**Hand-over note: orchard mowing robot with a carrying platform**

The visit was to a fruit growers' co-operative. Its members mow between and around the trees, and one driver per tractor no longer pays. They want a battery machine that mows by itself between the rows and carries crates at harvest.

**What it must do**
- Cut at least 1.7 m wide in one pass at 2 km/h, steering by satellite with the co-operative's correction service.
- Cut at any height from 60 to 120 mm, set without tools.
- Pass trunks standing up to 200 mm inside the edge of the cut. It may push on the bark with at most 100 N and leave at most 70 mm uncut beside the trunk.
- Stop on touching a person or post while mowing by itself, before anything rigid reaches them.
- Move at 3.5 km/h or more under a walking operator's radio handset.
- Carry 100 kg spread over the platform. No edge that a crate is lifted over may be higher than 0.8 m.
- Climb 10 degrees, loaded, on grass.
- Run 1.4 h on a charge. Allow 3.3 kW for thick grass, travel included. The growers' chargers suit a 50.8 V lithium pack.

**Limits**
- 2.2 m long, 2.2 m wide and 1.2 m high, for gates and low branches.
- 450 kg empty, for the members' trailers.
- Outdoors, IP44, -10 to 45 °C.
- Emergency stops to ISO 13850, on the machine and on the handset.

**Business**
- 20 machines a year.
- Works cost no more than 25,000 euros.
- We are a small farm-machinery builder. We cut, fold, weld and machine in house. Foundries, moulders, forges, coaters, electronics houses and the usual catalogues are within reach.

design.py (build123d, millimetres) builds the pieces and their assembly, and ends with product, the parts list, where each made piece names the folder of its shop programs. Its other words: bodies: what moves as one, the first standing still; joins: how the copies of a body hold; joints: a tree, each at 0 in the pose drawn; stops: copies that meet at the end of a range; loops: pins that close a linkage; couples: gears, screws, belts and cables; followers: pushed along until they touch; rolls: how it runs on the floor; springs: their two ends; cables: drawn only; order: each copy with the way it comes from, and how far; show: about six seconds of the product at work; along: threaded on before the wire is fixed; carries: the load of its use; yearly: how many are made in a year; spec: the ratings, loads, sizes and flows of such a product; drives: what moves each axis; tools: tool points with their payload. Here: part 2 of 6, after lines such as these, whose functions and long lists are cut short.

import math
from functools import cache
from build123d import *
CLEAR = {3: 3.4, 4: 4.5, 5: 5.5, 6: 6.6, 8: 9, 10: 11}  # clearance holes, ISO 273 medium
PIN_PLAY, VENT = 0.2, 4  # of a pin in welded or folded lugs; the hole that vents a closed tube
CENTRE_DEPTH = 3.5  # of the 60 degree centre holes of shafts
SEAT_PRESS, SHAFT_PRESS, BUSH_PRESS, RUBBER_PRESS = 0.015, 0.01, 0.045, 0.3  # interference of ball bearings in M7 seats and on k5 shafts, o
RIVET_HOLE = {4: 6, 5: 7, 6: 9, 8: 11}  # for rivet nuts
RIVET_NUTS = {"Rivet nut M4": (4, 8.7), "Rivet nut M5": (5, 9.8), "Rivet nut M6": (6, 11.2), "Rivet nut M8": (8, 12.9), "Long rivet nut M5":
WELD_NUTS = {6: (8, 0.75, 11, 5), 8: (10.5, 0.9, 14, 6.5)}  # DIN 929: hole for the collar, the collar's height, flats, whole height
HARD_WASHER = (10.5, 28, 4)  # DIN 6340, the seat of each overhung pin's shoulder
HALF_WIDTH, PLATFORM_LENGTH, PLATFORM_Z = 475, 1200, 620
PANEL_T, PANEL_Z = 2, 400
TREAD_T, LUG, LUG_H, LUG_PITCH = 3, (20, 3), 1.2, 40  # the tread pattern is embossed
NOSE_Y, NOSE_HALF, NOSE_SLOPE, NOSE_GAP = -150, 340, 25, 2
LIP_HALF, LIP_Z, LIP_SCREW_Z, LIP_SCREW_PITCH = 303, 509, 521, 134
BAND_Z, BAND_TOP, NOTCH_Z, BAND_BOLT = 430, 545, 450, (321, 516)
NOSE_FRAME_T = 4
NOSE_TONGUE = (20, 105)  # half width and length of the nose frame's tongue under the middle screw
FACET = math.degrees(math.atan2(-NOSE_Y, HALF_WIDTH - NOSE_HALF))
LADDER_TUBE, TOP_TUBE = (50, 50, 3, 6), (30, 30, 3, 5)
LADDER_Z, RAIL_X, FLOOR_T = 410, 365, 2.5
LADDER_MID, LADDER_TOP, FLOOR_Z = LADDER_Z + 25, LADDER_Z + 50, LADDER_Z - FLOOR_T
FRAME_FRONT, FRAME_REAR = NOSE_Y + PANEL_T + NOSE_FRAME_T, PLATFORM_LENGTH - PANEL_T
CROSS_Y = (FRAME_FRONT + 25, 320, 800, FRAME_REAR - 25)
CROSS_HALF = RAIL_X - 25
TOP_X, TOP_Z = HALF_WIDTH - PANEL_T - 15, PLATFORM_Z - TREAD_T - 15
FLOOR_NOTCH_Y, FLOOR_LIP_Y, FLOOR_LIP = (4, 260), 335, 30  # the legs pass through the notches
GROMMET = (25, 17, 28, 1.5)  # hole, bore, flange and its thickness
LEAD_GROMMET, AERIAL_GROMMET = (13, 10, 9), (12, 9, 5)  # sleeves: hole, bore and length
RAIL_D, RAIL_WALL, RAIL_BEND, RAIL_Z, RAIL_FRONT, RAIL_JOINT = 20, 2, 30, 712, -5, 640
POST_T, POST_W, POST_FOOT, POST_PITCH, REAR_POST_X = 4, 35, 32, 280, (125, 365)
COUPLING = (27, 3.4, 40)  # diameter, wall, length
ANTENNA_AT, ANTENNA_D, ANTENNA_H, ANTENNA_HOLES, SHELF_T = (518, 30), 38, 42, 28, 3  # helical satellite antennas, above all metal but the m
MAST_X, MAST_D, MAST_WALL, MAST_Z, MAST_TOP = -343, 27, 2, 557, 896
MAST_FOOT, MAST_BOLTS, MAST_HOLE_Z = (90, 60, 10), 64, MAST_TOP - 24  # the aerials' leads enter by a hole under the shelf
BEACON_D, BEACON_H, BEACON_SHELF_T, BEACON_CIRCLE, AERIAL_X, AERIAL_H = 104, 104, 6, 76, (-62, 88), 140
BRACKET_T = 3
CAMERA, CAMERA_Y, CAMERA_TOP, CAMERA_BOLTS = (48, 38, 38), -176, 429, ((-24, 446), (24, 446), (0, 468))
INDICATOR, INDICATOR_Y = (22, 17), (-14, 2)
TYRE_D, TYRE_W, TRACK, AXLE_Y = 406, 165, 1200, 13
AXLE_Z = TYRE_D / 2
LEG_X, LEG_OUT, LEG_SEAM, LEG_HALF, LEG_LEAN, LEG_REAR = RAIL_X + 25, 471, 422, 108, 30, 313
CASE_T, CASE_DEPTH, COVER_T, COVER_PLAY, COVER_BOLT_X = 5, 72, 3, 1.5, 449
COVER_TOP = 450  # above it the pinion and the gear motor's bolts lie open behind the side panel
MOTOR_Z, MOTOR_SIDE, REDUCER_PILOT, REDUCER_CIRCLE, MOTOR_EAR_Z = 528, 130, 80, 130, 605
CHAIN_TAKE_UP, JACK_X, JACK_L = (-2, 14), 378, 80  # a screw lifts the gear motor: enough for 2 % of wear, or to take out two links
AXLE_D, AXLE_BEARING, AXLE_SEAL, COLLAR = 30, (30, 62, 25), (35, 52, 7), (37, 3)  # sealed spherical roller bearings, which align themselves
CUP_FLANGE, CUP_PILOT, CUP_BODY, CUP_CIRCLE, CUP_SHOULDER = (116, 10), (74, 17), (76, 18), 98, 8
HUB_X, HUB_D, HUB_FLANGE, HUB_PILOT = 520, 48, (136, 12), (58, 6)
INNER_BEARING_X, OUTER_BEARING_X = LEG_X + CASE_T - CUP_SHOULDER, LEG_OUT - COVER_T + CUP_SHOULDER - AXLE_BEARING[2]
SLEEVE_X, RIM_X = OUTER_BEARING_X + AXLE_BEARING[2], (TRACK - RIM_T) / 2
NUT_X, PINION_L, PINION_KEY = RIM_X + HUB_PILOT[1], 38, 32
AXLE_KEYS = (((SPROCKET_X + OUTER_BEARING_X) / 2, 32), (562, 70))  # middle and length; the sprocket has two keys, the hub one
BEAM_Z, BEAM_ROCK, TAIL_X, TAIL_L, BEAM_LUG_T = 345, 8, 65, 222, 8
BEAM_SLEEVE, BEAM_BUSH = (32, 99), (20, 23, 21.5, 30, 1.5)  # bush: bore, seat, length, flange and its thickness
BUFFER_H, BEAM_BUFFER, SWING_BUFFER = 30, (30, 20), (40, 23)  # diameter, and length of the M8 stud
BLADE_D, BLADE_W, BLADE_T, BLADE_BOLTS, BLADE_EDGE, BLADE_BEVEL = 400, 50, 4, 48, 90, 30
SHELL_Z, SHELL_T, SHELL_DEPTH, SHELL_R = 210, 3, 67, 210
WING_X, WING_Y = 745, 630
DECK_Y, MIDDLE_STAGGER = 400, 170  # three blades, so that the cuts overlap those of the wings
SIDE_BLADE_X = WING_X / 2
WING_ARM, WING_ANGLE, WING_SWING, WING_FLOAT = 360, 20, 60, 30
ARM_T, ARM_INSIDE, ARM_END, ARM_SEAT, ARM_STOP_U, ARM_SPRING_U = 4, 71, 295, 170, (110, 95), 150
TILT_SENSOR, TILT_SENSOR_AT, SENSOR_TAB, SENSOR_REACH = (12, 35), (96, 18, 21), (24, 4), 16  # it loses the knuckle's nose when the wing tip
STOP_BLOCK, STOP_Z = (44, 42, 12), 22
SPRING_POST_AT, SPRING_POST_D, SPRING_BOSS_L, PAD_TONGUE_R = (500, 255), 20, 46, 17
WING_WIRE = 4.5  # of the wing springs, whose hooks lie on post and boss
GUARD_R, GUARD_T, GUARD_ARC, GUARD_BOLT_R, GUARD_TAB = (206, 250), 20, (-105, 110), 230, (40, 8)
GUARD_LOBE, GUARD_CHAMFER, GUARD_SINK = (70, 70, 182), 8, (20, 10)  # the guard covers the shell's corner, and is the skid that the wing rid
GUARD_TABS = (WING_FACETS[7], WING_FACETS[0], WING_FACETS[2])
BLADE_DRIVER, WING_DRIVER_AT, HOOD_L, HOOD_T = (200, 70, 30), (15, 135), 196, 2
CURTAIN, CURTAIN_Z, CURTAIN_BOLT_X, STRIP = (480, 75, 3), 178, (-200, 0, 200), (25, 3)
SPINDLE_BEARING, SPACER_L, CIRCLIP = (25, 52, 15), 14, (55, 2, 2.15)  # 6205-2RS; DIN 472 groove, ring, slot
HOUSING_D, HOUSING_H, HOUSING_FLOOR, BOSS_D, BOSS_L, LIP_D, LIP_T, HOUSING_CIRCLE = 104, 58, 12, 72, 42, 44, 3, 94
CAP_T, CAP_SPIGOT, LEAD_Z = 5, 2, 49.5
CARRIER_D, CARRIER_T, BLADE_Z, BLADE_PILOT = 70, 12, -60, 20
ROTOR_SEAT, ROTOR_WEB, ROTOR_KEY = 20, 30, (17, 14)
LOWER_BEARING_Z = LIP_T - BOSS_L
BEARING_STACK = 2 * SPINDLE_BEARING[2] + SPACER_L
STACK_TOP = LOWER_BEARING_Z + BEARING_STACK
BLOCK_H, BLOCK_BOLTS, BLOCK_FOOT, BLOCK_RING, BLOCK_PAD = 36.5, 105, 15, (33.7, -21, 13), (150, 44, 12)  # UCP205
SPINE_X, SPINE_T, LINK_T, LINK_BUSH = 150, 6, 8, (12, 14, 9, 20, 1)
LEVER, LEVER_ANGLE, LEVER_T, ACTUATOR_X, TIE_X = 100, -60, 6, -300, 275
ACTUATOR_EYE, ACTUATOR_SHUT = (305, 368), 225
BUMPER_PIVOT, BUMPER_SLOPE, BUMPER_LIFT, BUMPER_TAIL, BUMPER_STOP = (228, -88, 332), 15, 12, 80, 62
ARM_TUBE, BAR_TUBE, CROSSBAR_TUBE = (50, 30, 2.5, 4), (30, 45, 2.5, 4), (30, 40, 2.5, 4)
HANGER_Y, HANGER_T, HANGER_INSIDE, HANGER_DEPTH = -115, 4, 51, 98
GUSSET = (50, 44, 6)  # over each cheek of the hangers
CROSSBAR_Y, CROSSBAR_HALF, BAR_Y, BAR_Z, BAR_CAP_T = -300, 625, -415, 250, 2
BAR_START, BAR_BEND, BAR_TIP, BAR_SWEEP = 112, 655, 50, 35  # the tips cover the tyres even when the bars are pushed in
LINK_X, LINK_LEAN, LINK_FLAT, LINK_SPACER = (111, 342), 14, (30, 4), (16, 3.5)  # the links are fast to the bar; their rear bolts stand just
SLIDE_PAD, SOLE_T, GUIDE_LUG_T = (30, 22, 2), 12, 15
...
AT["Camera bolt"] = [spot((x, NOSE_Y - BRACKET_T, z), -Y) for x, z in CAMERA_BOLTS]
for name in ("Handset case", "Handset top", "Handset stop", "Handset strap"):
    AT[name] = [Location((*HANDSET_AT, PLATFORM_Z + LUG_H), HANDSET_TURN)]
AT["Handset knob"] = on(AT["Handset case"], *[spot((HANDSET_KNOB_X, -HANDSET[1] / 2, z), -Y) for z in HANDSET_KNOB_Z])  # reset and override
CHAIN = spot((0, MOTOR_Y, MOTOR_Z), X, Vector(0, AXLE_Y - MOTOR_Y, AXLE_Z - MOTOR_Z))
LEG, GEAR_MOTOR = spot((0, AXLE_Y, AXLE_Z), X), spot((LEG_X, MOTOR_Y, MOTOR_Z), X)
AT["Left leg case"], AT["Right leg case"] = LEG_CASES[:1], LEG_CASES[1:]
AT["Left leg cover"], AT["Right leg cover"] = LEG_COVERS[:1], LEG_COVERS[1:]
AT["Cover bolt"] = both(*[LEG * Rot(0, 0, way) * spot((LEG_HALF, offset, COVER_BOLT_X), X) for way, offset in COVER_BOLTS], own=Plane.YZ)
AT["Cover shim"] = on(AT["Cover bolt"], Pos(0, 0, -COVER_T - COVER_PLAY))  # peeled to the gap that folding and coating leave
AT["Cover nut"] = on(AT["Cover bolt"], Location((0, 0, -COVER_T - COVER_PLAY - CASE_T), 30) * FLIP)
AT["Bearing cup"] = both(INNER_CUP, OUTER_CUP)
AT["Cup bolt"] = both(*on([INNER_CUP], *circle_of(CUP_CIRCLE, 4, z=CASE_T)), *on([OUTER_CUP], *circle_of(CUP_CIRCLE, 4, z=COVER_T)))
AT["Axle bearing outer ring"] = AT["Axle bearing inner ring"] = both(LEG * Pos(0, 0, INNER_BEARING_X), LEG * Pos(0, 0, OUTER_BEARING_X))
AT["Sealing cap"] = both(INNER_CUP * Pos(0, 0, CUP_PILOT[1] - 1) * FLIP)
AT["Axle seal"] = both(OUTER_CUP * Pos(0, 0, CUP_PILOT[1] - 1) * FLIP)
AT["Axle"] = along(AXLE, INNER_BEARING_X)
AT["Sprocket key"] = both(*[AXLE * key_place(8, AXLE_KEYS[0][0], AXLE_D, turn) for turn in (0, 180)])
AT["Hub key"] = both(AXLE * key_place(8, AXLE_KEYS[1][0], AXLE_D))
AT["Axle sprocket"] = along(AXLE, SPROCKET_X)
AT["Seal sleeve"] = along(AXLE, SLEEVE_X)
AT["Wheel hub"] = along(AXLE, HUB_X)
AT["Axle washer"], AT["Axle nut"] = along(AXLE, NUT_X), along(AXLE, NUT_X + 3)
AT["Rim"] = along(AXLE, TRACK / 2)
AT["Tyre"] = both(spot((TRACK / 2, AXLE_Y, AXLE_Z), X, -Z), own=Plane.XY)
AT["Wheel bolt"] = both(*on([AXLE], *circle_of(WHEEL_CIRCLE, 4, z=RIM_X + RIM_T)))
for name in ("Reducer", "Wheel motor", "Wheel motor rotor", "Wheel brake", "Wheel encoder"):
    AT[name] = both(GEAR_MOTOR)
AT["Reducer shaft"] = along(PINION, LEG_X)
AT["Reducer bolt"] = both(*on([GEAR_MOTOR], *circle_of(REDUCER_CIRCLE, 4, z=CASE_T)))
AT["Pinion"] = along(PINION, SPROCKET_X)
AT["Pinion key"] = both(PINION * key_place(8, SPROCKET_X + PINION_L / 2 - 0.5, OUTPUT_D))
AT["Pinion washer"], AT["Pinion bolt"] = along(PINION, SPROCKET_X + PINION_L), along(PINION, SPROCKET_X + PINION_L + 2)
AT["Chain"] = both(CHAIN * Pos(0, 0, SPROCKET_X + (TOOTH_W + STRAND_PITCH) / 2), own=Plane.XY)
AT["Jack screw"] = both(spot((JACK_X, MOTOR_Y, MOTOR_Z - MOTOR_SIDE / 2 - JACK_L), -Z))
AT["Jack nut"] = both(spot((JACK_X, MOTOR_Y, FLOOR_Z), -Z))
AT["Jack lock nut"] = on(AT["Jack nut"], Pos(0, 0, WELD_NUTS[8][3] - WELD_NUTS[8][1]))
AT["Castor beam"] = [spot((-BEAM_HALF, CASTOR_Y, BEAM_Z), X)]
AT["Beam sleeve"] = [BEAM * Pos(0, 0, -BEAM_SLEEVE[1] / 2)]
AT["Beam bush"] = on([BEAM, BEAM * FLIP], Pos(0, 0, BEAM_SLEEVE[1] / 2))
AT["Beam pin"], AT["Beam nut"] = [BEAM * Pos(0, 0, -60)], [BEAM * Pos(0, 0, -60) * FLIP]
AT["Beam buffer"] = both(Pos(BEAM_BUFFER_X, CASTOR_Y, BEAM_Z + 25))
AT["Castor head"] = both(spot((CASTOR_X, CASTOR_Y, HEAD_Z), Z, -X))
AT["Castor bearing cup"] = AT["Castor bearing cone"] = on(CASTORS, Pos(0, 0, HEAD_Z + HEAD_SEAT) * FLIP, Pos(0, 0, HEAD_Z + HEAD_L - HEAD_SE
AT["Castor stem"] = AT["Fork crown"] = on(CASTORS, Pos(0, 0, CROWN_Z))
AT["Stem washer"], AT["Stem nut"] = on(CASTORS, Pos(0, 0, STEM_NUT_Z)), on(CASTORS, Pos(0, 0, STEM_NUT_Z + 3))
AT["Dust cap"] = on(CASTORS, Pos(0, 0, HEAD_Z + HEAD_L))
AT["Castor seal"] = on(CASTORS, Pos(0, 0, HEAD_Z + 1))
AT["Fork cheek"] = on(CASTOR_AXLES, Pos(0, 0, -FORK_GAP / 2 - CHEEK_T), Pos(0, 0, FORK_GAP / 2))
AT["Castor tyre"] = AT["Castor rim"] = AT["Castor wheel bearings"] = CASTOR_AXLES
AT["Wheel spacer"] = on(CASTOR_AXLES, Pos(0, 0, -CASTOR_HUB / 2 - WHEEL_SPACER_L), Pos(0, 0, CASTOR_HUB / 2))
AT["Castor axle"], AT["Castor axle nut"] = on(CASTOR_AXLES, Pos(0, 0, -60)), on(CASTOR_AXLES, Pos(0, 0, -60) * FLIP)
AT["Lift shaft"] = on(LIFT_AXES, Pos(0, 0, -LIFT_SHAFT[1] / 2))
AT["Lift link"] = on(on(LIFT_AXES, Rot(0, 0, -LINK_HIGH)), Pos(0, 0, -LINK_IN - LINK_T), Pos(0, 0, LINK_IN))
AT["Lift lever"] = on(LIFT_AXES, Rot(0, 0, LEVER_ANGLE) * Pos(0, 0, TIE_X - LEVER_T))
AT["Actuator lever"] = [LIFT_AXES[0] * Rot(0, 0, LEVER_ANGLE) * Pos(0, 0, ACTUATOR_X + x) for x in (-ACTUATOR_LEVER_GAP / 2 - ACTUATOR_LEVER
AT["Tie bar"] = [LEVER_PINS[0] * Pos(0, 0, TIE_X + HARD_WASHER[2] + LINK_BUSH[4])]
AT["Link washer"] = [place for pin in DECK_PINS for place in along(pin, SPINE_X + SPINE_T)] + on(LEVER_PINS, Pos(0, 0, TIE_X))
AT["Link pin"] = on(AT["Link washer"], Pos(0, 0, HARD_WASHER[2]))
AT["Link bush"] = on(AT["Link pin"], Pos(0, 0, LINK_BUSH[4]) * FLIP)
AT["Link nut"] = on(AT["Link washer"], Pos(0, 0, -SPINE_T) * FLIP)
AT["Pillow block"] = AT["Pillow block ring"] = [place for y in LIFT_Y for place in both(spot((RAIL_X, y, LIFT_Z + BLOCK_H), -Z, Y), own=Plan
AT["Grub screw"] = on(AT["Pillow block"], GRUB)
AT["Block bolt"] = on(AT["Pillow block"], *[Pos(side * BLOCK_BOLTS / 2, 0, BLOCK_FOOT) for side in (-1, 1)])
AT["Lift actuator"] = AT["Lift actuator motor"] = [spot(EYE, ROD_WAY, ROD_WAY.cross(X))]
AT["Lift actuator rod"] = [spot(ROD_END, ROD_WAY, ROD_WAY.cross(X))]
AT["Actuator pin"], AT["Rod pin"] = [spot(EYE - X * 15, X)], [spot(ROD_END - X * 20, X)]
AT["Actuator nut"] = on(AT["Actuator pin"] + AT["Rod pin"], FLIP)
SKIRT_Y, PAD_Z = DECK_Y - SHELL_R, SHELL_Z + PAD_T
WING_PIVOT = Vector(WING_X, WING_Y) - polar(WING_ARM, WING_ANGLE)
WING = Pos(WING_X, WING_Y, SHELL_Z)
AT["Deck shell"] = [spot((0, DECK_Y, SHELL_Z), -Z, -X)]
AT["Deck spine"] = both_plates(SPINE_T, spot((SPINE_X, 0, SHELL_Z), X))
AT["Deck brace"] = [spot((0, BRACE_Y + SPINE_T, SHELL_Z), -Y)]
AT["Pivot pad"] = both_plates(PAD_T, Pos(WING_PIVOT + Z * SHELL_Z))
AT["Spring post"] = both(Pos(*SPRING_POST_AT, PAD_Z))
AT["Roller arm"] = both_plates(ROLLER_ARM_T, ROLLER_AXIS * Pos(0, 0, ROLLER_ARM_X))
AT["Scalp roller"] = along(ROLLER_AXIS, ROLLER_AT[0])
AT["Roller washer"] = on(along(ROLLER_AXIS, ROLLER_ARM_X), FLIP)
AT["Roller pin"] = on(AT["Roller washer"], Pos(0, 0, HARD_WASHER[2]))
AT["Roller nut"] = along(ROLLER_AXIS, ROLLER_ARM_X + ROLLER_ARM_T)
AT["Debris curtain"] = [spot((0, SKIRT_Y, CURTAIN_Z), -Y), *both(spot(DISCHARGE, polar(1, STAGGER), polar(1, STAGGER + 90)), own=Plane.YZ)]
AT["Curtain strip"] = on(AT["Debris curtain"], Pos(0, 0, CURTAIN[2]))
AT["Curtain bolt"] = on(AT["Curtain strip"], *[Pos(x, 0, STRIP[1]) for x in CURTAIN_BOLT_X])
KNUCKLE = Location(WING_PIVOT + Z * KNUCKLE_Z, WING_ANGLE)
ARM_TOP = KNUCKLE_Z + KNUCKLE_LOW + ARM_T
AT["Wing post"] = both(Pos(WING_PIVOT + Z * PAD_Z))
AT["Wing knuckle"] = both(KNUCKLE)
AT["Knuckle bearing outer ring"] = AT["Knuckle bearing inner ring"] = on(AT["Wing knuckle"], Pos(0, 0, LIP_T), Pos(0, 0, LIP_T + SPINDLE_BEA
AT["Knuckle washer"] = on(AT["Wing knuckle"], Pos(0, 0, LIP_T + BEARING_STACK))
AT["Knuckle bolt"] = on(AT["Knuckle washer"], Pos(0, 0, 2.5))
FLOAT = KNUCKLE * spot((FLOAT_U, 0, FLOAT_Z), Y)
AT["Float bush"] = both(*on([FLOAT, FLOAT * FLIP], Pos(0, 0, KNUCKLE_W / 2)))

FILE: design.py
AT["Float pin"], AT["Float nut"] = both(FLOAT * FLIP * Pos(0, 0, -40)), both(FLOAT * Pos(0, 0, 40))
AT["Wing arm"] = both(Location(WING_PIVOT + Z * ARM_TOP, WING_ANGLE) * FLIP)
AT["Tilt sensor"] = both(KNUCKLE * spot(TILT_SENSOR_AT, X), own=Plane.YZ)
AT["Sensor tab"] = on(AT["Tilt sensor"], Pos(0, 0, SENSOR_REACH))
AT["Sensor nut"] = on(AT["Sensor tab"], FLIP, Pos(0, 0, SENSOR_TAB[1]))
STOP_V = ARM_INSIDE / 2 + ARM_T + BUFFER_H
SWING_STOPS = [Location(WING_PIVOT + Z * PAD_Z, WING_ANGLE + swing) * spot((u, side * STOP_V, STOP_Z), Y * side, X * -side) for u, swing, side in zip(ARM_STOP_U, (0, WING_SWING), (-1, 1))]
AT["Stop block"] = both(*SWING_STOPS, own=Plane.YZ)
AT["Swing buffer"], AT["Buffer nut"] = on(AT["Stop block"], FLIP), on(AT["Stop block"], Pos(0, 0, STOP_BLOCK[2]))
ANCHOR_Z = ARM_TOP - ARM_T + SPRING_BOSS_L  # the spring passes over the knuckle
ARM_ANCHOR, DECK_ANCHOR = WING_PIVOT + polar(ARM_SPRING_U, WING_ANGLE) + Z * ANCHOR_Z, Vector(*SPRING_POST_AT, ANCHOR_Z)
AT["Wing spring pin"] = both(Pos(DECK_ANCHOR), Pos(ARM_ANCHOR))
AT["Spring boss"] = both(Pos(ARM_ANCHOR - Z * SPRING_BOSS_L))
WING_SHELLS = both(WING * FLIP, own=Plane.YZ)
AT["Left wing shell"], AT["Right wing shell"] = WING_SHELLS[:1], WING_SHELLS[1:]
SKIRT_Z = SHELL_Z - SHELL_DEPTH
AT["Guard tab"] = both(*[Location((WING_X, WING_Y, SKIRT_Z), way) * Pos(crease, 0) for way, crease, _ in GUARD_TABS])
AT["Left trunk guard"], AT["Right trunk guard"] = ([spot((side * WING_X, WING_Y, SKIRT_Z), -Z, -X)] for side in (-1, 1))
GUARD_BOLT_OUT = GUARD_BOLT_R - SHELL_R
AT["Guard washer"] = on(AT["Guard tab"], Pos(GUARD_BOLT_OUT, 0, GUARD_SINK[1] - GUARD_T) * FLIP)
AT["Guard screw"] = on(AT["Guard washer"], Pos(0, 0, 1.6))
AT["Wing driver"] = both(WING * Pos(*WING_DRIVER_AT))
AT["Driver hood"] = both(WING * Pos(*WING_DRIVER_AT, BLADE_DRIVER[2] + HOOD_T) * Rot(0, 180, 0), own=Plane.YZ)
HOOD_FIXING = [Pos(side * 80, 0, BLADE_DRIVER[2]) for side in (-1, 1)]
AT["Hood screw, thread lock"] = on(on(AT["Wing driver"], *HOOD_FIXING), Pos(0, 0, HOOD_T))

# Blade spindles: left wing, left, middle, right, right wing; each is turned so that its lead leaves inward, the middle one's forward
SPINDLES = [Location((x, y, SHELL_Z), turn) for x, y, turn in ((-WING_X, WING_Y, 30), (-SIDE_BLADE_X, DECK_Y, 45), (0, DECK_Y + MIDDLE_STAGGER, 270), (SIDE_BLADE_X, DECK_Y, 135), (WING_X, WING_Y, 150))]
for name in ("Spindle housing", "Spindle shaft", "Rotor hub", "Blade motor stator", "Blade motor rotor"):
    AT[name] = SPINDLES
AT["Spindle bearing outer ring"] = AT["Spindle bearing inner ring"] = on(SPINDLES, Pos(0, 0, LOWER_BEARING_Z), Pos(0, 0, STACK_TOP - SPINDLE_BEARING[2]))
STACKS = on(SPINDLES, Pos(0, 0, LOWER_BEARING_Z)) + on(AT["Wing knuckle"], Pos(0, 0, LIP_T))
AT["Bearing spacer"] = on(STACKS, Pos(0, 0, SPINDLE_BEARING[2]))
AT["Circlip"] = on(STACKS, Pos(0, 0, BEARING_STACK + CIRCLIP[2] - CIRCLIP[1]))
AT["Rotor key"] = on(SPINDLES, key_place(6, ROTOR_KEY[0], ROTOR_SEAT))
AT["Rotor washer"], AT["Rotor nut"] = on(SPINDLES, Pos(0, 0, ROTOR_WEB)), on(SPINDLES, Pos(0, 0, ROTOR_WEB + 3))
AT["Spindle cap"] = on(SPINDLES, Pos(0, 0, HOUSING_H))
AT["Cap screw"] = on(SPINDLES, *circle_of(HOUSING_CIRCLE, 4, z=HOUSING_H + CAP_T))
AT["Vent plug"] = on(SPINDLES, Pos(0, 0, HOUSING_H + CAP_T))
AT["Lead grommet"] = on(SPINDLES, spot((HOUSING_D / 2, 0, LEAD_Z), X))
AT["Spindle bolt, thread lock"] = on(on(SPINDLES, *circle_of(HOUSING_CIRCLE, 4, z=-SHELL_T)), FLIP)
AT["Blade"] = on(SPINDLES, Pos(0, 0, BLADE_Z))
AT["Blade bolt"] = on(on(AT["Blade"], *circle_of(BLADE_BOLTS, 2, 0)), FLIP)

# Bumper
ARM_WAY = Vector(0, -cos(BUMPER_SLOPE), -sin(BUMPER_SLOPE))
ARM_FRAME = spot(BUMPER_PIVOT, ARM_WAY, X)  # along the arm from its pivot; y is up
FOOT_Y = CROSSBAR_Y + (CROSSBAR_TUBE[0] + ARM_TUBE[1]) / 2
ARM_LENGTH = (BUMPER_PIVOT[1] - FOOT_Y) / cos(BUMPER_SLOPE)
KNEE = Vector(BUMPER_PIVOT) + ARM_WAY * ARM_LENGTH
ARM_PINS = [ARM_FRAME * spot(point, X) for point in ((0, 0, 0), (0, ARM_TUBE[1] / 2 + 6, -BUMPER_STOP))]  # pivot and lower stop
AT["Bumper hanger"] = both(spot((BUMPER_PIVOT[0], HANGER_Y, 0), Y, -X), own=Plane.YZ)
AT["Hanger cheek"] = both_plates(HANGER_T, *[spot((BUMPER_PIVOT[0] + x, HANGER_Y, 0), X) for x in (-HANGER_INSIDE / 2 - HANGER_T, HANGER_INSIDE / 2)])
GUSSET_X = [BUMPER_PIVOT[0] + side * (HANGER_INSIDE + HANGER_T) / 2 - GUSSET[2] / 2 for side in (-1, 1)]
AT["Hanger gusset"] = both_plates(GUSSET[2], *[spot((x, CROSS_Y[0] + 25, LADDER_Z), X) for x in GUSSET_X])
AT["Bumper arm"] = both(ARM_FRAME, own=Plane.YZ)
AT["Arm foot"] = both(spot(KNEE, -Z, X), own=Plane.YZ)
AT["Bumper pin"] = both(*on(ARM_PINS, Pos(0, 0, -30)))
AT["Bumper nut"] = on(AT["Bumper pin"], FLIP)
BAR_BOTTOM, BAR_TOP, BAR_REAR = BAR_Z - BAR_TUBE[1] / 2, BAR_Z + BAR_TUBE[1] / 2, BAR_Y + BAR_TUBE[0] / 2
CROSSBAR_TOP, CROSSBAR_FACE, SOLE_Z = BAR_TOP - SLIDE_PAD[2], CROSSBAR_Y - CROSSBAR_TUBE[0] / 2, BAR_BOTTOM - SOLE_T
CROSSBAR_Z = CROSSBAR_TOP - CROSSBAR_TUBE[1] / 2
TIP = spot((BAR_BEND, BAR_Y, BAR_Z), polar(1, BAR_SWEEP), polar(1, BAR_SWEEP + 90))
AT["Crossbar"] = [spot((-CROSSBAR_HALF, CROSSBAR_Y, CROSSBAR_Z), X)]
AT["Crossbar cap"] = both(spot((CROSSBAR_HALF, CROSSBAR_Y, CROSSBAR_Z), X))
AT["Slide pad"] = both(*[Pos(x, CROSSBAR_Y, CROSSBAR_TOP) for x in LINK_X])
AT["Contact bar"] = both(spot((BAR_START, BAR_Y, BAR_Z), X))
AT["Bar tip"] = both(TIP)
AT["Bar cap"] = both(spot((BAR_START, BAR_Y, BAR_Z), -X), TIP * Pos(0, 0, BAR_TIP))
AT["Bar buffer"] = both(*[spot((x, BAR_REAR, BAR_Z), Y) for x in BAR_BUFFER_X])
BUMPER_TRAVEL = CROSSBAR_FACE - BAR_REAR - BAR_BUFFER[3]
BUMPER_LINK = (CROSSBAR_Y + (CROSSBAR_TUBE[0] + LINK_SPACER[0]) / 2 - BAR_Y) / cos(LINK_LEAN)  # at rest the spacers stand against the crossbar's back
LINKS = [Location((x + (CROSSBAR_Y - BAR_Y) * tan(LINK_LEAN), BAR_Y, SOLE_Z), 90 + LINK_LEAN) for x in LINK_X]
AT["Cam plate"], AT["Bar carrier"] = both_plates(SOLE_T, Pos(LINKS[0].position)), both_plates(SOLE_T, LINKS[1])
AT["Bumper link"] = both(*on(LINKS, Pos(0, 0, BAR_TOP - SOLE_Z)))
AT["Link spacer"] = both(*on(LINKS, Pos(BUMPER_LINK, 0, SOLE_T)))
AT["Bumper link bolt"] = on(AT["Bumper link"], Pos(0, 0, LINK_FLAT[1]), Pos(BUMPER_LINK, 0, LINK_FLAT[1]))
GUIDE_SWING = 2 * math.degrees(math.asin(BUMPER_TRAVEL / cos(LINK_LEAN) / 2 / GUIDE_LINK))
GUIDE_REST = LINK_LEAN - GUIDE_SWING / 2
MOVING_PIVOTS = [(LINKS[1] * Pos(reach, 0)).position for reach in GUIDE_PIVOTS]
FIXED_PIVOTS = [pivot - polar(GUIDE_LINK, GUIDE_REST) for pivot in MOVING_PIVOTS]
AT["Guide lug"] = both(spot(FIXED_PIVOTS[0] + Z * GUIDE_LUG_T / 2, polar(1, 90 + LINK_LEAN), polar(1, LINK_LEAN)))
AT["Guide washer"] = both(*[spot(pivot, -Z) for ends in zip(FIXED_PIVOTS, MOVING_PIVOTS) for pivot in ends])
AT["Guide pin"] = on(AT["Guide washer"], Pos(0, 0, HARD_WASHER[2]))
AT["Guide bush"] = on(AT["Guide pin"], Pos(0, 0, LINK_BUSH[4]) * FLIP)
GUIDES = [Location(pivot - Z * (HARD_WASHER[2] + LINK_BUSH[4] + LINK_T), GUIDE_REST + turn) for pivot, turn in ((FIXED_PIVOTS[0], 0), (MOVING_PIVOTS[1], 180))]
AT["Guide link"] = both(*GUIDES)
AT["Return spring pin"] = on(AT["Guide link"], Pos(RETURN_PIN, 0) * FLIP)
AT["Spring eye"] = both_plates(TAB_T, spot((CARRY_SPRING_FOOT[0] - TAB_T / 2, CARRY_SPRING_FOOT[1], CROSSBAR_TOP), X))
AT["Cable guard"] = both(Pos(CABLE_GUARD_X, CROSSBAR_Y + 4 - CABLE_GUARD[1] / 2, CROSSBAR_TOP))
AT["Carry spring pin"] = both(spot((BAND_BOLT[0], NOSE_Y, CARRY_SPRING_TOP), -Y))
AT["Carry pin nut"] = on(AT["Carry spring pin"], Pos(0, 0, -PANEL_T - NOSE_FRAME_T) * FLIP)
PLUNGER = Vector(SWITCH_X + SWITCH[0] / 2 + PLUNGER_OUT, CROSSBAR_FACE - SWITCH[1] / 2, SOLE_Z + SOLE_T / 2)  # the middle of its roller, which is drawn as a ball
AT["Bumper switch"] = both_plates(SWITCH[1], spot((SWITCH_X, CROSSBAR_FACE, SWITCH_Z), -Y))
AT["Switch plunger"] = both(spot(PLUNGER, X))
AT["Switch screw"] = both(*[spot((SWITCH_X - 6, CROSSBAR_FACE - SWITCH[1], z), -Y) for z in SWITCH_SCREWS])
AT["Switch guard"] = both_plates(TAB_T, spot((SWITCH_GUARD_X, CROSSBAR_FACE, CROSSBAR_Z), X))


def hooked(first, second, grips):
    """The wire of a spring's two hooks: each lies grip beyond the middle of its pin, or short of it in a hole."""
    way = (second - first).normalized()
    return first - way * grips[0], second + way * grips[1]


# Springs: (hook to hook, outside diameter, wire, radius of the hooks, and a direction in their plane)
CARRY_TOP = Vector(BAND_BOLT[0], NOSE_Y - 10, CARRY_SPRING_TOP + 5.5)
CARRY_FOOT = Vector(*CARRY_SPRING_FOOT[:2], CROSSBAR_TOP + CARRY_SPRING_FOOT[2])
RETURN_HOOKS = [(pin * Pos(0, 0, 18)).position for pin in AT["Return spring pin"][2:]]
SPRINGS = {
    "Wing spring": (hooked(DECK_ANCHOR + Z * WING_WIRE / 2, ARM_ANCHOR + Z * WING_WIRE / 2, (7.25, 7.25)), 40, WING_WIRE, 14, None),
    "Carry spring": (hooked(CARRY_TOP, CARRY_FOOT, (0, -2.3)), 26, 3, 10, X),
    "Return spring": (hooked(*RETURN_HOOKS, (5.5, 5.5)), 26, 3, 10, None),
}
for name, ((first, second), *_, across) in SPRINGS.items():
    way = (second - first).normalized()
    AT[name] = both(spot(first, way, across - way * across.dot(way) if across else way.cross(Z)))

# Electrics
PLATE_Z, BATTERY_TOP = LADDER_TOP + PLATE_T, LADDER_Z + BATTERY_PAD_T + BATTERY[2]
AT["Battery pad"] = both(Pos(STRAP_X, BATTERY_Y, LADDER_Z))
AT["Battery chock"] = both(spot((BATTERY[0] / 2 + CHOCK_PLAY + 15, BATTERY_Y - CHOCK_L / 2, LADDER_Z + 15), Y))
AT["Battery"] = [Pos(0, BATTERY_Y, LADDER_Z + BATTERY_PAD_T)]
AT["Battery strap"] = both(spot((STRAP_X, BATTERY_Y, BATTERY_TOP), Z, Y))
AT["Strap bolt"] = both(*[Pos(STRAP_X, BATTERY_Y + side * STRAP_BOLT, LADDER_TOP + STRAP_T) for side in (-1, 1)])
AT["Equipment plate"] = [Pos(0, 0, LADDER_TOP)]
AT["Plate bolt"] = both(Pos(PLATE_BOLT_X, CROSS_Y[2], PLATE_Z), Pos(PLATE_BOLT_X, CROSS_Y[3] - 12, PLATE_Z))


def ear_screws(size):
    return [Pos(side * (size[0] + EAR) / 2, 0, EAR_T) for side in (-1, 1)]


SEATS, UNIT_SCREWS = {"floor": LADDER_Z, "ladder": LADDER_TOP, "plate": PLATE_Z}, {}
for name, (size, seat, places) in UNITS.items():
    AT[name] = [Location((x, y, SEATS[seat]), turn) for x, y, turn in places]
    UNIT_SCREWS.setdefault(seat, []).extend(on(AT[name], *ear_screws(size)))
AT["Unit screw, thread lock"] = [screw for screws in UNIT_SCREWS.values() for screw in screws]
AT["Wing driver screw, thread lock"] = on(AT["Wing driver"], *ear_screws(BLADE_DRIVER))
BOARD_FIXING = [Pos(i * BOARD_HOLES[0] / 2, j * BOARD_HOLES[1] / 2) for i in (-1, 0, 1) for j in (-1, 1)]
AT["Controller board"] = [Pos(*BOARD_AT, PLATE_Z + STANDOFF)]
AT["Standoff"] = on([Pos(*BOARD_AT, PLATE_Z)], *BOARD_FIXING)
AT["Board screw, thread lock"] = on(AT["Standoff"], Pos(0, 0, STANDOFF + BOARD[2]))
AT["Board hood"] = [Pos(*BOARD_AT, PLATE_Z + BOARD_HOOD[2])]
AT["Board hood screw, thread lock"] = [Pos(BOARD_AT[0] + side * (BOARD_HOOD[0] / 2 + 13), BOARD_AT[1], PLATE_Z + BOARD_HOOD_T) for side in (-1, 1)]
FRONT_STOP = spot(((NOSE_HALF + HALF_WIDTH) / 2, NOSE_Y / 2, FRONT_STOP_Z), polar(1, FACET - 90), polar(1, FACET))  # on the nose band's cheek
AT["Stop button"] = AT["Stop button head"] = both(spot((STOP_X, PLATFORM_LENGTH, REAR_Z), Y)) + both(FRONT_STOP)
AT["Stop button nut"] = on(AT["Stop button"], Pos(0, 0, -PANEL_T) * FLIP)
AT["Isolator"] = AT["Isolator knob"] = [spot((ISOLATOR_X, PLATFORM_LENGTH, REAR_Z), Y)]
AT["Charge socket"] = [spot((SOCKET_X, PLATFORM_LENGTH, REAR_Z), Y)]
SOCKET_FIXING = circle_of(PANEL_UNIT_SCREWS, 2, 0, z=PANEL_UNIT_FLANGE[1])
AT["Socket screw, thread lock"] = on(AT["Isolator"] + AT["Charge socket"], *SOCKET_FIXING)
PANEL_CONTROLS = {"Reset button": ("Reset button cap", RESET_X), "Override switch": ("Override switch key", OVERRIDE_X), "Brake release": ("Brake release handle", RELEASE_X)}
for name, (head, x) in PANEL_CONTROLS.items():
    AT[name] = AT[head] = [spot((x, PLATFORM_LENGTH, REAR_Z), Y)]
AT["Panel nut"] = [AT[name][0] * Pos(0, 0, -PANEL_T) * FLIP for name in PANEL_CONTROLS]
FAN_FIXING = [Pos(i * FAN_HOLES / 2, j * FAN_HOLES / 2) for i in (-1, 1) for j in (-1, 1)]
AT["Inlet filter"], AT["Outlet filter"] = both(spot((FAN_X, PLATFORM_LENGTH, REAR_Z), Y)), both(spot((*OUTLET_AT, FLOOR_Z), -Z))
AT["Fan"] = AT["Fan rotor"] = on(AT["Inlet filter"], Pos(0, 0, -PANEL_T) * FLIP)
AT["Inlet screw"], AT["Outlet screw, nylon patch"] = (on(on(AT[name], *FAN_FIXING), Pos(0, 0, FILTER[1])) for name in ("Inlet filter", "Outlet filter"))
AT["Inlet nut"] = on(on(AT["Fan"], *FAN_FIXING), Pos(0, 0, FAN[1]))


# Screws in thin walls run in rivet nuts; for each copy that holds some: (nut, screws, thickness under their heads)
M4, M5, M6, M8, LONG_M5, LONG_M6 = RIVET_NUTS
RIVETED = {
    "Front cross member-1": [(M6, AT["Chin bolt"], NOSE_FRAME_T)],
    "Busbar cross member-1": [(M6, AT["Strap bolt"][::2], STRAP_T), (M5, UNIT_SCREWS["ladder"], EAR_T)],
    "Battery cross member-1": [(M6, AT["Strap bolt"][1::2], STRAP_T), (M6, AT["Plate bolt"][::2], PLATE_T)],
    "Rear cross member-1": [(M6, AT["Plate bolt"][1::2], PLATE_T), (M6, AT["Rear screw, thread lock"][4:], PANEL_T)],
    "Top rail-1": [(M6, AT["Post bolt"][:5], POST_T + TREAD_T), (M6, AT["Side screw, thread lock"][:4], PANEL_T)],
    "Top rail-2": [(M6, AT["Post bolt"][7:12], POST_T + TREAD_T), (M6, AT["Side screw, thread lock"][4:8], PANEL_T)],
    "Rear top bar-1": [(M6, AT["Post bolt"][5:7] + AT["Post bolt"][12:], POST_T + TREAD_T), (M6, AT["Rear screw, thread lock"][:4], PANEL_T),
                       (M6, AT["Mast bolt"], MAST_FOOT[2] + PANEL_T)],
    "Floor pan-1": [(M6, AT["Side screw, thread lock"][8:], PANEL_T), (M5, UNIT_SCREWS["floor"], EAR_T), (M4, AT["Outlet screw, nylon patch"], FILTER[1])],
    "Nose frame-1": [(LONG_M6, AT["Nose screw, thread lock"], TREAD_T), (LONG_M6, AT["Lip screw, thread lock"] + AT["Lip bolt"], TREAD_T + PANEL_T), (LONG_M6, AT["Band bolt"], PANEL_T), (LONG_M5, AT["Camera bolt"], BRACKET_T + PANEL_T)],
    "Rear panel-1": [(M4, AT["Socket screw, thread lock"], PANEL_UNIT_FLANGE[1])],
    "Equipment plate-1": [(M5, UNIT_SCREWS["plate"], EAR_T), (M5, AT["Board hood screw, thread lock"], BOARD_HOOD_T)],
    "Castor beam-1": [(M8, AT["Beam buffer"], 0)],
    "Deck shell-1": [(M6, AT["Curtain bolt"], CURTAIN[2] + STRIP[1])],
    "Left wing shell-1": [(M5, AT["Wing driver screw, thread lock"][:2], EAR_T)],
    "Right wing shell-1": [(M5, AT["Wing driver screw, thread lock"][2:], EAR_T)],
    "Crossbar-1": [(M5, AT["Switch screw"], SWITCH[1])],
    "Contact bar-1": [(M6, AT["Bar buffer"][:2], 0)],
    "Contact bar-2": [(M6, AT["Bar buffer"][2:], 0)],
}
NUTS_IN = {holder: [] for holder in RIVETED}
for holder, rows in RIVETED.items():
    for nut, screws, thickness in rows:
        for screw in screws:
            AT.setdefault(nut, []).append(screw * Pos(0, 0, -thickness))
            NUTS_IN[holder].append(f"{nut}-{len(AT[nut])}")


def rivet_holes(holder):
    """The holes for the rivet nuts of this copy, in the piece that is being built."""
    for nut, screws, thickness in RIVETED[holder]:
        d, length = RIVET_NUTS[nut]
        drill(place_of(holder), on(screws, Pos(0, 0, -thickness)), RIVET_HOLE[d], length)

# ---------------------------------------------------------------- Frame: sawn tube and laser-cut plate, MIG welded in a jig

SIDE_RAIL_L, TOP_RAIL_L, TOP_BAR_L, UPRIGHT_L = FRAME_REAR - RAIL_START, FRAME_REAR - PANEL_T, 2 * TOP_X - TOP_TUBE[0], TOP_Z - 15 - LADDER_TOP


@cache
def make_side_rail():
    with BuildPart() as rail:
        extrude(box_section(LADDER_TUBE, -50), amount=SIDE_RAIL_L + 50)
        mitre(0, FACET, Keep.TOP)
        drill(AT["Side rail"][1], AT["Jack screw"], CLEAR[8], JACK_L)
    return rail.part


def make_front_cross_member():
    with BuildPart() as member:
        extrude(box_section(LADDER_TUBE), amount=2 * CROSS_HALF)
        rivet_holes("Front cross member-1")
        drill(AT["Front cross member"][0], AT["Camera bolt"][:2], CLEAR[10], 15)  # room for two of the nose frame's nuts
    return member.part


def make_busbar_cross_member():
    with BuildPart() as member:
        extrude(box_section(LADDER_TUBE), amount=2 * CROSS_HALF)
        rivet_holes("Busbar cross member-1")
    return member.part


def make_battery_cross_member():
    with BuildPart() as member:
        extrude(box_section(LADDER_TUBE), amount=2 * CROSS_HALF)
        rivet_holes("Battery cross member-1")
    return member.part


def make_rear_cross_member():
    with BuildPart() as member:
        extrude(box_section(LADDER_TUBE), amount=2 * CROSS_HALF)
        rivet_holes("Rear cross member-1")
    return member.part


@cache
def make_top_rail():
    with BuildPart() as rail:
        extrude(box_section(TOP_TUBE), amount=TOP_RAIL_L)
        rivet_holes("Top rail-2")
    return rail.part


@cache
def make_top_bar():
    with BuildPart() as bar:
        extrude(box_section(TOP_TUBE), amount=TOP_BAR_L)
        drill(Location(), [spot((0, -15, TOP_BAR_L / 2), -Y)], VENT, 10)
    return bar.part


def make_rear_top_bar():
    with BuildPart() as bar:
        extrude(box_section(TOP_TUBE), amount=TOP_BAR_L)
        rivet_holes("Rear top bar-1")
    return bar.part


@cache
def make_upright():
    with BuildPart() as upright:
        extrude(box_section(TOP_TUBE), amount=UPRIGHT_L)
        drill(Location(), [spot((-15, 0, UPRIGHT_L / 2), -X)], VENT, 10)
    return upright.part

def make_floor_pan():
    root = HALF_WIDTH - PANEL_T - 2 * FLOOR_T
    with BuildPart() as pan:
        extrude(symmetric((CROSS_HALF, FRAME_FRONT), (root, FRAME_FRONT + (root - CROSS_HALF) * tan(FACET)), (root, FRAME_REAR)), amount=FLOOR_T)
        for side in (-1, 1):
            block(sorted((side * LEG_X, side * HALF_WIDTH)), FLOOR_NOTCH_Y, (0, FLOOR_T), mode=Mode.SUBTRACT)
        add(flange((root, FRAME_REAR), (root, FLOOR_LIP_Y), 90, FLOOR_T, FLOOR_LIP))
        add(flange((-root, FLOOR_LIP_Y), (-root, FRAME_REAR), 90, FLOOR_T, FLOOR_LIP))
        rivet_holes("Floor pan-1")
        drill(AT["Floor pan"][0], on(AT["Floor grommet"], FLIP), GROMMET[0], FLOOR_T)
        drill(AT["Floor pan"][0], AT["Jack nut"], WELD_NUTS[8][0], FLOOR_T)
        drill(AT["Floor pan"][0], AT["Outlet filter"], FAN_BORE, FLOOR_T)
    return pan.part


@cache
def make_bearing_pad():
    with BuildPart() as pad:
        block(span(BLOCK_PAD[0]), span(BLOCK_PAD[1]), (0, BLOCK_PAD[2]), 6)
        with GridLocations(BLOCK_BOLTS, 0, 2, 1):
            Hole(10 / 2)
    return pad.part


def make_actuator_lug():
    top = FLOOR_Z - ACTUATOR_EYE[1]
    with BuildPart() as lug:
        with BuildSketch():
            add(rounded_outline((0, 0, 13), (62, top, 3), (-10, top, 3)))
            split(bisect_by=Plane.XZ.offset(-top), keep=Keep.TOP)
        extrude(amount=LEVER_T)
        Hole((10 + PIN_PLAY) / 2)
    return lug.part


@cache
def make_tail_tube():
    with BuildPart() as tube:
        extrude(box_section(LADDER_TUBE), amount=TAIL_L)
    return tube.part


@cache
def make_beam_lug():
    seat, gap = LADDER_Z - BEAM_Z, TAIL_X - 25
    with BuildPart() as lug:
        with BuildSketch() as outline:
            add(symmetric((20, -28), (TAIL_X + 15, seat - 15), (TAIL_X + 15, seat), (gap, seat), (gap, seat + 40)))
            fillet(outline.vertices().group_by(Axis.Y)[0], 20)
            Circle((BEAM_BUSH[0] + PIN_PLAY) / 2, mode=Mode.SUBTRACT)
        extrude(amount=BEAM_LUG_T)
    return lug.part


# ---------------------------------------------------------------- Panels

NOSE_CREASE_Z = PLATFORM_Z - TREAD_T / cos(NOSE_SLOPE) + (NOSE_Y + PANEL_T + NOSE_GAP) * tan(NOSE_SLOPE)  # where the nose frame folds back
LIP_EDGE = ((LIP_HALF, -NOSE_FLAT), (-LIP_HALF, -NOSE_FLAT), NOSE_SLOPE - 90, TREAD_T)
LIP = folded(*LIP_EDGE)
LIP_L = (AT["Nose plate"][0] * LIP).position.Z - LIP_Z
NOSE_TAPER = (HALF_WIDTH - NOSE_HALF - 2) / NOSE_FLAT


def clear_of(place, screws, room):
    heads = [(place.inverse() * screw).position for screw in screws]
    return lambda point: all(math.hypot(head.X - point.X, head.Y - point.Y) > room for head in heads)


PLATFORM_LUGS = lug_grid(range(-29, 30), range(-22, 23), clear_of(AT["Platform"][0], AT["Rail post"], 36))
NOSE_LUGS = [lug for lug in lug_grid(range(-23, 24), range(-7, 0), clear_of(AT["Nose plate"][0], AT["Nose screw, thread lock"], 20)) if abs(lug.position.X) + 24 < HALF_WIDTH + lug.position.Y * NOSE_TAPER]
LIP_ROW = LIP * Pos(LIP_HALF, LIP_L - 16)
NOSE_LUGS += on([LIP_ROW], *lug_grid(range(-14, 15), [0], clear_of(AT["Nose plate"][0] * LIP_ROW, AT["Lip screw, thread lock"] + AT["Lip bolt"], 18)))


def platform_blank():
    with BuildPart() as plate:
        Box(PLATFORM_LENGTH, 2 * HALF_WIDTH, TREAD_T, align=UPWARD)
        drill(AT["Platform"][0], AT["Post bolt"], CLEAR[6], 10)
    return plate.part


def make_platform():
    return embossed(platform_blank(), PLATFORM_LUGS)


def nose_plate_blank():
    with BuildPart() as plate:
        extrude(symmetric((NOSE_HALF + 2, -NOSE_FLAT), (HALF_WIDTH, 0)), amount=TREAD_T)
        add(flange(*LIP_EDGE, LIP_L))
        drill(AT["Nose plate"][0], AT["Nose screw, thread lock"] + AT["Lip screw, thread lock"] + AT["Lip bolt"], CLEAR[6], 5)
    return plate.part


def make_nose_plate():
    return embossed(nose_plate_blank(), NOSE_LUGS)


def make_nose_band():
    setback = 2 * PANEL_T * tan(FACET / 2)
    root, reach = NOSE_HALF - setback, -NOSE_Y / sin(FACET) - setback - 1.5
    cheek = [(0, 0), (0, 6), (-38, 44), (PANEL_Z - NOTCH_Z, reach), (PLATFORM_Z - 4.5 - NOTCH_Z, reach), (BAND_TOP - NOTCH_Z, 0)]
    with BuildPart() as band:
        add(flange((-root, NOTCH_Z), (-root, BAND_TOP), -FACET, PANEL_T, shape(*cheek)))
        mirror(about=Plane.YZ)
        extrude(symmetric((292, BAND_Z), (326, NOTCH_Z), (root, NOTCH_Z), (root, BAND_TOP)), amount=PANEL_T)
        drill(AT["Nose band"][0], AT["Lip screw, thread lock"] + AT["Lip bolt"] + AT["Band bolt"] + AT["Carry spring pin"], CLEAR[6], 6)
        drill(AT["Nose band"][0], AT["Camera bolt"], CLEAR[5], 6)
        drill(AT["Nose band"][0], AT["Stop button"][2:], 22.3, 6)
    return band.part


def make_nose_frame():
    half, top, place = NOSE_HALF - 5, NOSE_CREASE_Z - 2 * NOSE_FRAME_T * tan(45 - NOSE_SLOPE / 2), AT["Nose frame"][0]
    arms = Pos(half, 0) * symmetric((half, 0), (460, 150), (410, 150), (290, 25), (NOSE_TONGUE[0], 25), NOSE_TONGUE)
    with BuildPart() as frame:
        extrude(symmetric((half, LADDER_Z), (half, top)), amount=NOSE_FRAME_T)
        add(flange((-half, top), (half, top), NOSE_SLOPE - 90, NOSE_FRAME_T, arms))
        rivet_holes("Nose frame-1")
        drill(place, AT["Chin bolt"], CLEAR[6], 10)
        drill(place, AT["Carry pin nut"], WELD_NUTS[6][0], NOSE_FRAME_T)
    return frame.part


@cache
def make_side_panel():
    with BuildPart() as panel:
        block((0, PLATFORM_LENGTH), (PANEL_Z, PLATFORM_Z - TREAD_T), (0, PANEL_T), 2)
        drill(AT["Side panel"][1], AT["Side screw, thread lock"], CLEAR[6], 5)
        drill(AT["Side panel"][1], AT["Cable gland"], 12.3, 5)
    return panel.part


def make_rear_panel():
    half, notch, place = HALF_WIDTH - PANEL_T, TAIL_X + 27, AT["Rear panel"][0]
    with BuildPart() as panel:
        extrude(symmetric((notch, LADDER_TOP + 2), (notch, PANEL_Z), (half, PANEL_Z), (half, PLATFORM_Z - TREAD_T)), amount=PANEL_T)
        drill(place, AT["Rear screw, thread lock"] + AT["Mast bolt"], CLEAR[6], 15)
        drill(place, on(AT["Rear grommet"], FLIP), GROMMET[0], PANEL_T)
        drill(place, AT["Stop button nut"] + AT["Panel nut"], 22.3, PANEL_T)
        drill(place, AT["Inlet filter"], FAN_BORE, PANEL_T)
        drill(place, AT["Inlet screw"], CLEAR[4], FILTER[1] + PANEL_T)
        drill(place, AT["Isolator"] + AT["Charge socket"], PANEL_UNIT[0] + 0.5, PANEL_T)
        rivet_holes("Rear panel-1")
    return panel.part


# ---------------------------------------------------------------- Guard rail, mast and brackets

FRONT_RAIL_DEPTH, REAR_RAIL_DEPTH, RAIL_VENT = RAIL_JOINT - RAIL_FRONT, RAIL_REAR - RAIL_JOINT, 100
MAST_L = MAST_TOP - MAST_Z


def rail_half(depth):
    with BuildPart() as rail:
        with BuildLine() as path:
            FilletPolyline((-RAIL_HALF, 0), (-RAIL_HALF, -depth), (RAIL_HALF, -depth), (RAIL_HALF, 0), radius=RAIL_BEND)
        sweep(Plane((-RAIL_HALF, 0, 0), z_dir=-Y) * ring_section(RAIL_D, RAIL_WALL), path.line)
        drill(Location(), [spot((-RAIL_HALF, -RAIL_VENT, -RAIL_D / 2), -Z)], VENT, RAIL_D / 2)
    return rail.part


def make_front_rail():
    return rail_half(FRONT_RAIL_DEPTH)


def make_rear_rail():
    return rail_half(REAR_RAIL_DEPTH)


@cache
def make_rail_coupling():
    with BuildPart() as coupling:
        extrude(ring_section(*COUPLING[:2]), amount=COUPLING[2])
    return coupling.part


@cache
def make_rail_post():
    outside = HALF_WIDTH - TOP_X
    root = outside - 2 * POST_T
    with BuildPart() as post:
        block(span(POST_W), (outside - POST_FOOT, root), (0, POST_T))
        fillet(post.edges().filter_by(Axis.Z).group_by(Axis.Y)[0], 4)
        Hole(CLEAR[6] / 2)
        add(flange((-POST_W / 2, root), (POST_W / 2, root), 90, POST_T, RAIL_Z - RAIL_D / 2 - PLATFORM_Z - 2 * POST_T))
    return post.part


@cache
def make_antenna_shelf():
    inner = RAIL_HALF - ANTENNA_AT[0]
    with BuildPart() as shelf:
        extrude(rounded_outline((0, 0, 24), (inner, 18, 6), (inner, -18, 6)), amount=SHELF_T)
        Hole(8 / 2)
        with Locations(*ANTENNA_FIXING):
            Hole(CLEAR[3] / 2)
    return shelf.part


def make_mast():
    with BuildPart() as mast:
        extrude(ring_section(MAST_D, MAST_WALL), amount=MAST_L)
        drill(AT["Mast"][0], AT["Aerial grommet"], AERIAL_GROMMET[0], MAST_D / 2)
    return mast.part


def make_mast_foot():
    with BuildPart() as foot:
        block(span(MAST_FOOT[0]), span(MAST_FOOT[1]), (0, MAST_FOOT[2]), 6)
        drill(AT["Mast foot"][0], AT["Mast bolt"], 7, MAST_FOOT[2])
    return foot.part


def make_beacon_shelf():
    with BuildPart() as shelf:
        extrude(rounded_outline((AERIAL_X[0], 0, 12), (0, 0, BEACON_D / 2 + 2), (AERIAL_X[1], 0, 20), (0, 0, BEACON_D / 2 + 2)), amount=BEACON_SHELF_T)
        Hole(16 / 2)
        with Locations(*BEACON_FIXING):
            Hole(CLEAR[5] / 2)
        with Locations(*[(x, 0) for x in AERIAL_X]):
            Hole(6 / 2)
    return shelf.part


def make_camera_bracket():
    half, root, peak = 33, NOSE_Y - CAMERA_Y - 2 * BRACKET_T, CAMERA_BOLTS[2][1] + 12 - CAMERA_TOP - 2 * BRACKET_T
    with BuildPart() as bracket:
        block((-half, half), (-21, root), (0, BRACKET_T))
        fillet(bracket.edges().filter_by(Axis.Z).group_by(Axis.Y)[0], 4)
        with Locations(*CAMERA_FIXING):
            Hole(CLEAR[4] / 2)
        block(span(INDICATOR[0] + 2), (INDICATOR_Y[0] - 1, INDICATOR_Y[1] + 1), (0, BRACKET_T), 2, Mode.SUBTRACT)
        add(flange((-half, root), (half, root), 90, BRACKET_T, Pos(half, 0) * symmetric((half, 0), (half, 16), (6, peak))))
        drill(AT["Camera bracket"][0], AT["Camera bolt"], CLEAR[5], BRACKET_T)
    return bracket.part


# ---------------------------------------------------------------- Legs: a folded chain case and its cover carry the axle between them


def leg_facets(inset, top):
    return [(90, top - AXLE_Z, 0)] + [(180 - LEG_LEAN + 60 * k, LEG_HALF - inset, 90) for k in range(4)]


@cache
def make_right_leg_case():
    """Its corners are welded shut, and dressed flush where the cover passes over them."""
    place, motor = AT["Right leg case"][0], (LEG.inverse() * CHAIN).position
    inset, (low, high) = COVER_T + COVER_PLAY, CHAIN_TAKE_UP
    corner = Vector(LEG_REAR - AXLE_Y - inset - 2 * CASE_T, TOP_Z - 15 - AXLE_Z)
    with BuildPart() as case:
        add(tray([(0, LEG_REAR - AXLE_Y - inset, 90), *leg_facets(inset, TOP_Z - 15)], CASE_DEPTH, CASE_T))
        add(flange(corner, corner - Y * 2 * CASE_T, 90, CASE_T, CASE_DEPTH - 2 * CASE_T))  # the rear wall runs up to top bar and top rail, and is welded to both
        block((motor.X - MOTOR_SIDE / 2, motor.X + MOTOR_SIDE / 2), (motor.Y, MOTOR_EAR_Z - AXLE_Z), (0, CASE_T), 10)
        Hole((CUP_PILOT[0] + 0.3) / 2, CASE_T)
        with Locations(*circle_of(CUP_CIRCLE, 4)):
            Hole(CLEAR[8] / 2, CASE_T)
        with BuildSketch():  # the gear motor slides up these slots to take up the chain's slack
            with Locations(motor + Y * (low + high) / 2):
                SlotCenterToCenter(high - low, REDUCER_PILOT + 0.5, rotation=90)
                with Locations(*circle_of(REDUCER_CIRCLE, 4)):
                    SlotCenterToCenter(high - low, CLEAR[10], rotation=90)
        extrude(amount=CASE_T, mode=Mode.SUBTRACT)
        drill(place, AT["Cover bolt"], WELD_NUTS[8][0], 10)
    return case.part


def make_left_leg_case():
    return mirror(make_right_leg_case(), about=Plane.YZ)


@cache
def make_left_leg_cover():
    """Its corners are welded shut from outside, and dressed."""
    with BuildPart() as cover:
        add(tray(leg_facets(0, COVER_TOP), LEG_OUT - LEG_SEAM, COVER_T))
        Hole((CUP_PILOT[0] + 0.3) / 2, COVER_T)
        with Locations(*circle_of(CUP_CIRCLE, 4)):
            Hole(CLEAR[8] / 2, COVER_T)
        drill(AT["Left leg cover"][0], AT["Cover bolt"], CLEAR[8], 5)
    return cover.part


def make_right_leg_cover():
    return mirror(make_left_leg_cover(), about=Plane.YZ)


CUP_OUTSIDE = [(CUP_BODY[0] - 2, -CUP_BODY[1]), (CUP_BODY[0], 1 - CUP_BODY[1]), (CUP_BODY[0], -CUP_FLANGE[1]), (CUP_FLANGE[0] - 2, -CUP_FLANGE[1]), (CUP_FLANGE[0], 1 - CUP_FLANGE[1]),
               (CUP_FLANGE[0], 0), (CUP_PILOT[0], 0), (CUP_PILOT[0], CUP_PILOT[1] - 1), (CUP_PILOT[0] - 2, CUP_PILOT[1])]
CUP_SEAT = AXLE_BEARING[1] - SEAT_PRESS
CUP_BORE = [(AXLE_SEAL[1] + 2, CUP_PILOT[1]), (AXLE_SEAL[1], CUP_PILOT[1] - 1), (AXLE_SEAL[1], CUP_SHOULDER), (CUP_SEAT, CUP_SHOULDER), (CUP_SEAT, 1 - CUP_BODY[1]), (CUP_SEAT + 2, -CUP_BODY[1])]


@cache
def make_bearing_cup():
    with BuildPart() as cup:
        turned(CUP_OUTSIDE, CUP_BORE)
        with Locations(*circle_of(CUP_CIRCLE, 4)):
            Hole(8 / 2)
    return cup.part


def threaded_end(d, pitch, shoulder, end):
    """A thread from its relief at a shoulder to its chamfered end."""
    root, relief = d - 1.5 * pitch, shoulder + 2 * pitch
    return [(root, shoulder), (root, relief), (d, relief + 0.75 * pitch), (d, end - 0.75 * pitch), (root, end)]


def centre_hole(end):
    return [(2 * CENTRE_DEPTH * tan(30), end), (0, end - CENTRE_DEPTH)]

AXLE_L, AXLE_SEAT, AXLE_SLIP = NUT_X + 30 - INNER_BEARING_X, AXLE_D + SHAFT_PRESS, AXLE_D - 0.05
AXLE_THREAD_Z, SEAT_END = NUT_X - 4 - INNER_BEARING_X, SLEEVE_X - INNER_BEARING_X
AXLE_PROFILE = [(AXLE_SEAT - 2, 0), (AXLE_SEAT, 1), (AXLE_SEAT, AXLE_BEARING[2]), (COLLAR[0], AXLE_BEARING[2]), (COLLAR[0], AXLE_BEARING[2] + COLLAR[1]), (AXLE_SEAT, AXLE_BEARING[2] + COLLAR[1]),
                (AXLE_SEAT, SEAT_END - 1), (AXLE_SLIP, SEAT_END), (AXLE_SLIP, AXLE_THREAD_Z - 1), (AXLE_SLIP - 2, AXLE_THREAD_Z), *threaded_end(20, 2.5, AXLE_THREAD_Z, AXLE_L)]


@cache
def make_axle():
    with BuildPart() as axle:
        turned([(0, 0)], AXLE_PROFILE, centre_hole(AXLE_L))
        for (middle, length), turn in ((AXLE_KEYS[0], 0), (AXLE_KEYS[0], 180), (AXLE_KEYS[1], 0)):
            keyseat(8, length, middle - INNER_BEARING_X, AXLE_D, turn)
    return axle.part


SEAL_SLEEVE = ring(AXLE_D, AXLE_SEAL[0], 0, HUB_X - SLEEVE_X)


@cache
def make_seal_sleeve():
    with BuildPart() as sleeve:
        turned(*SEAL_SLEEVE)
    return sleeve.part


HUB_L, HUB_FACE = NUT_X - HUB_X, RIM_X - HUB_X
HUB_OUTSIDE = [(HUB_D - 2, 0), (HUB_D, 1), (HUB_D, HUB_FACE - HUB_FLANGE[1] - 4), (HUB_D + 8, HUB_FACE - HUB_FLANGE[1]), (HUB_FLANGE[0] - 2, HUB_FACE - HUB_FLANGE[1]),
               (HUB_FLANGE[0], HUB_FACE - HUB_FLANGE[1] + 1), (HUB_FLANGE[0], HUB_FACE), (HUB_PILOT[0], HUB_FACE), (HUB_PILOT[0], HUB_L - 1), (HUB_PILOT[0] - 2, HUB_L)]
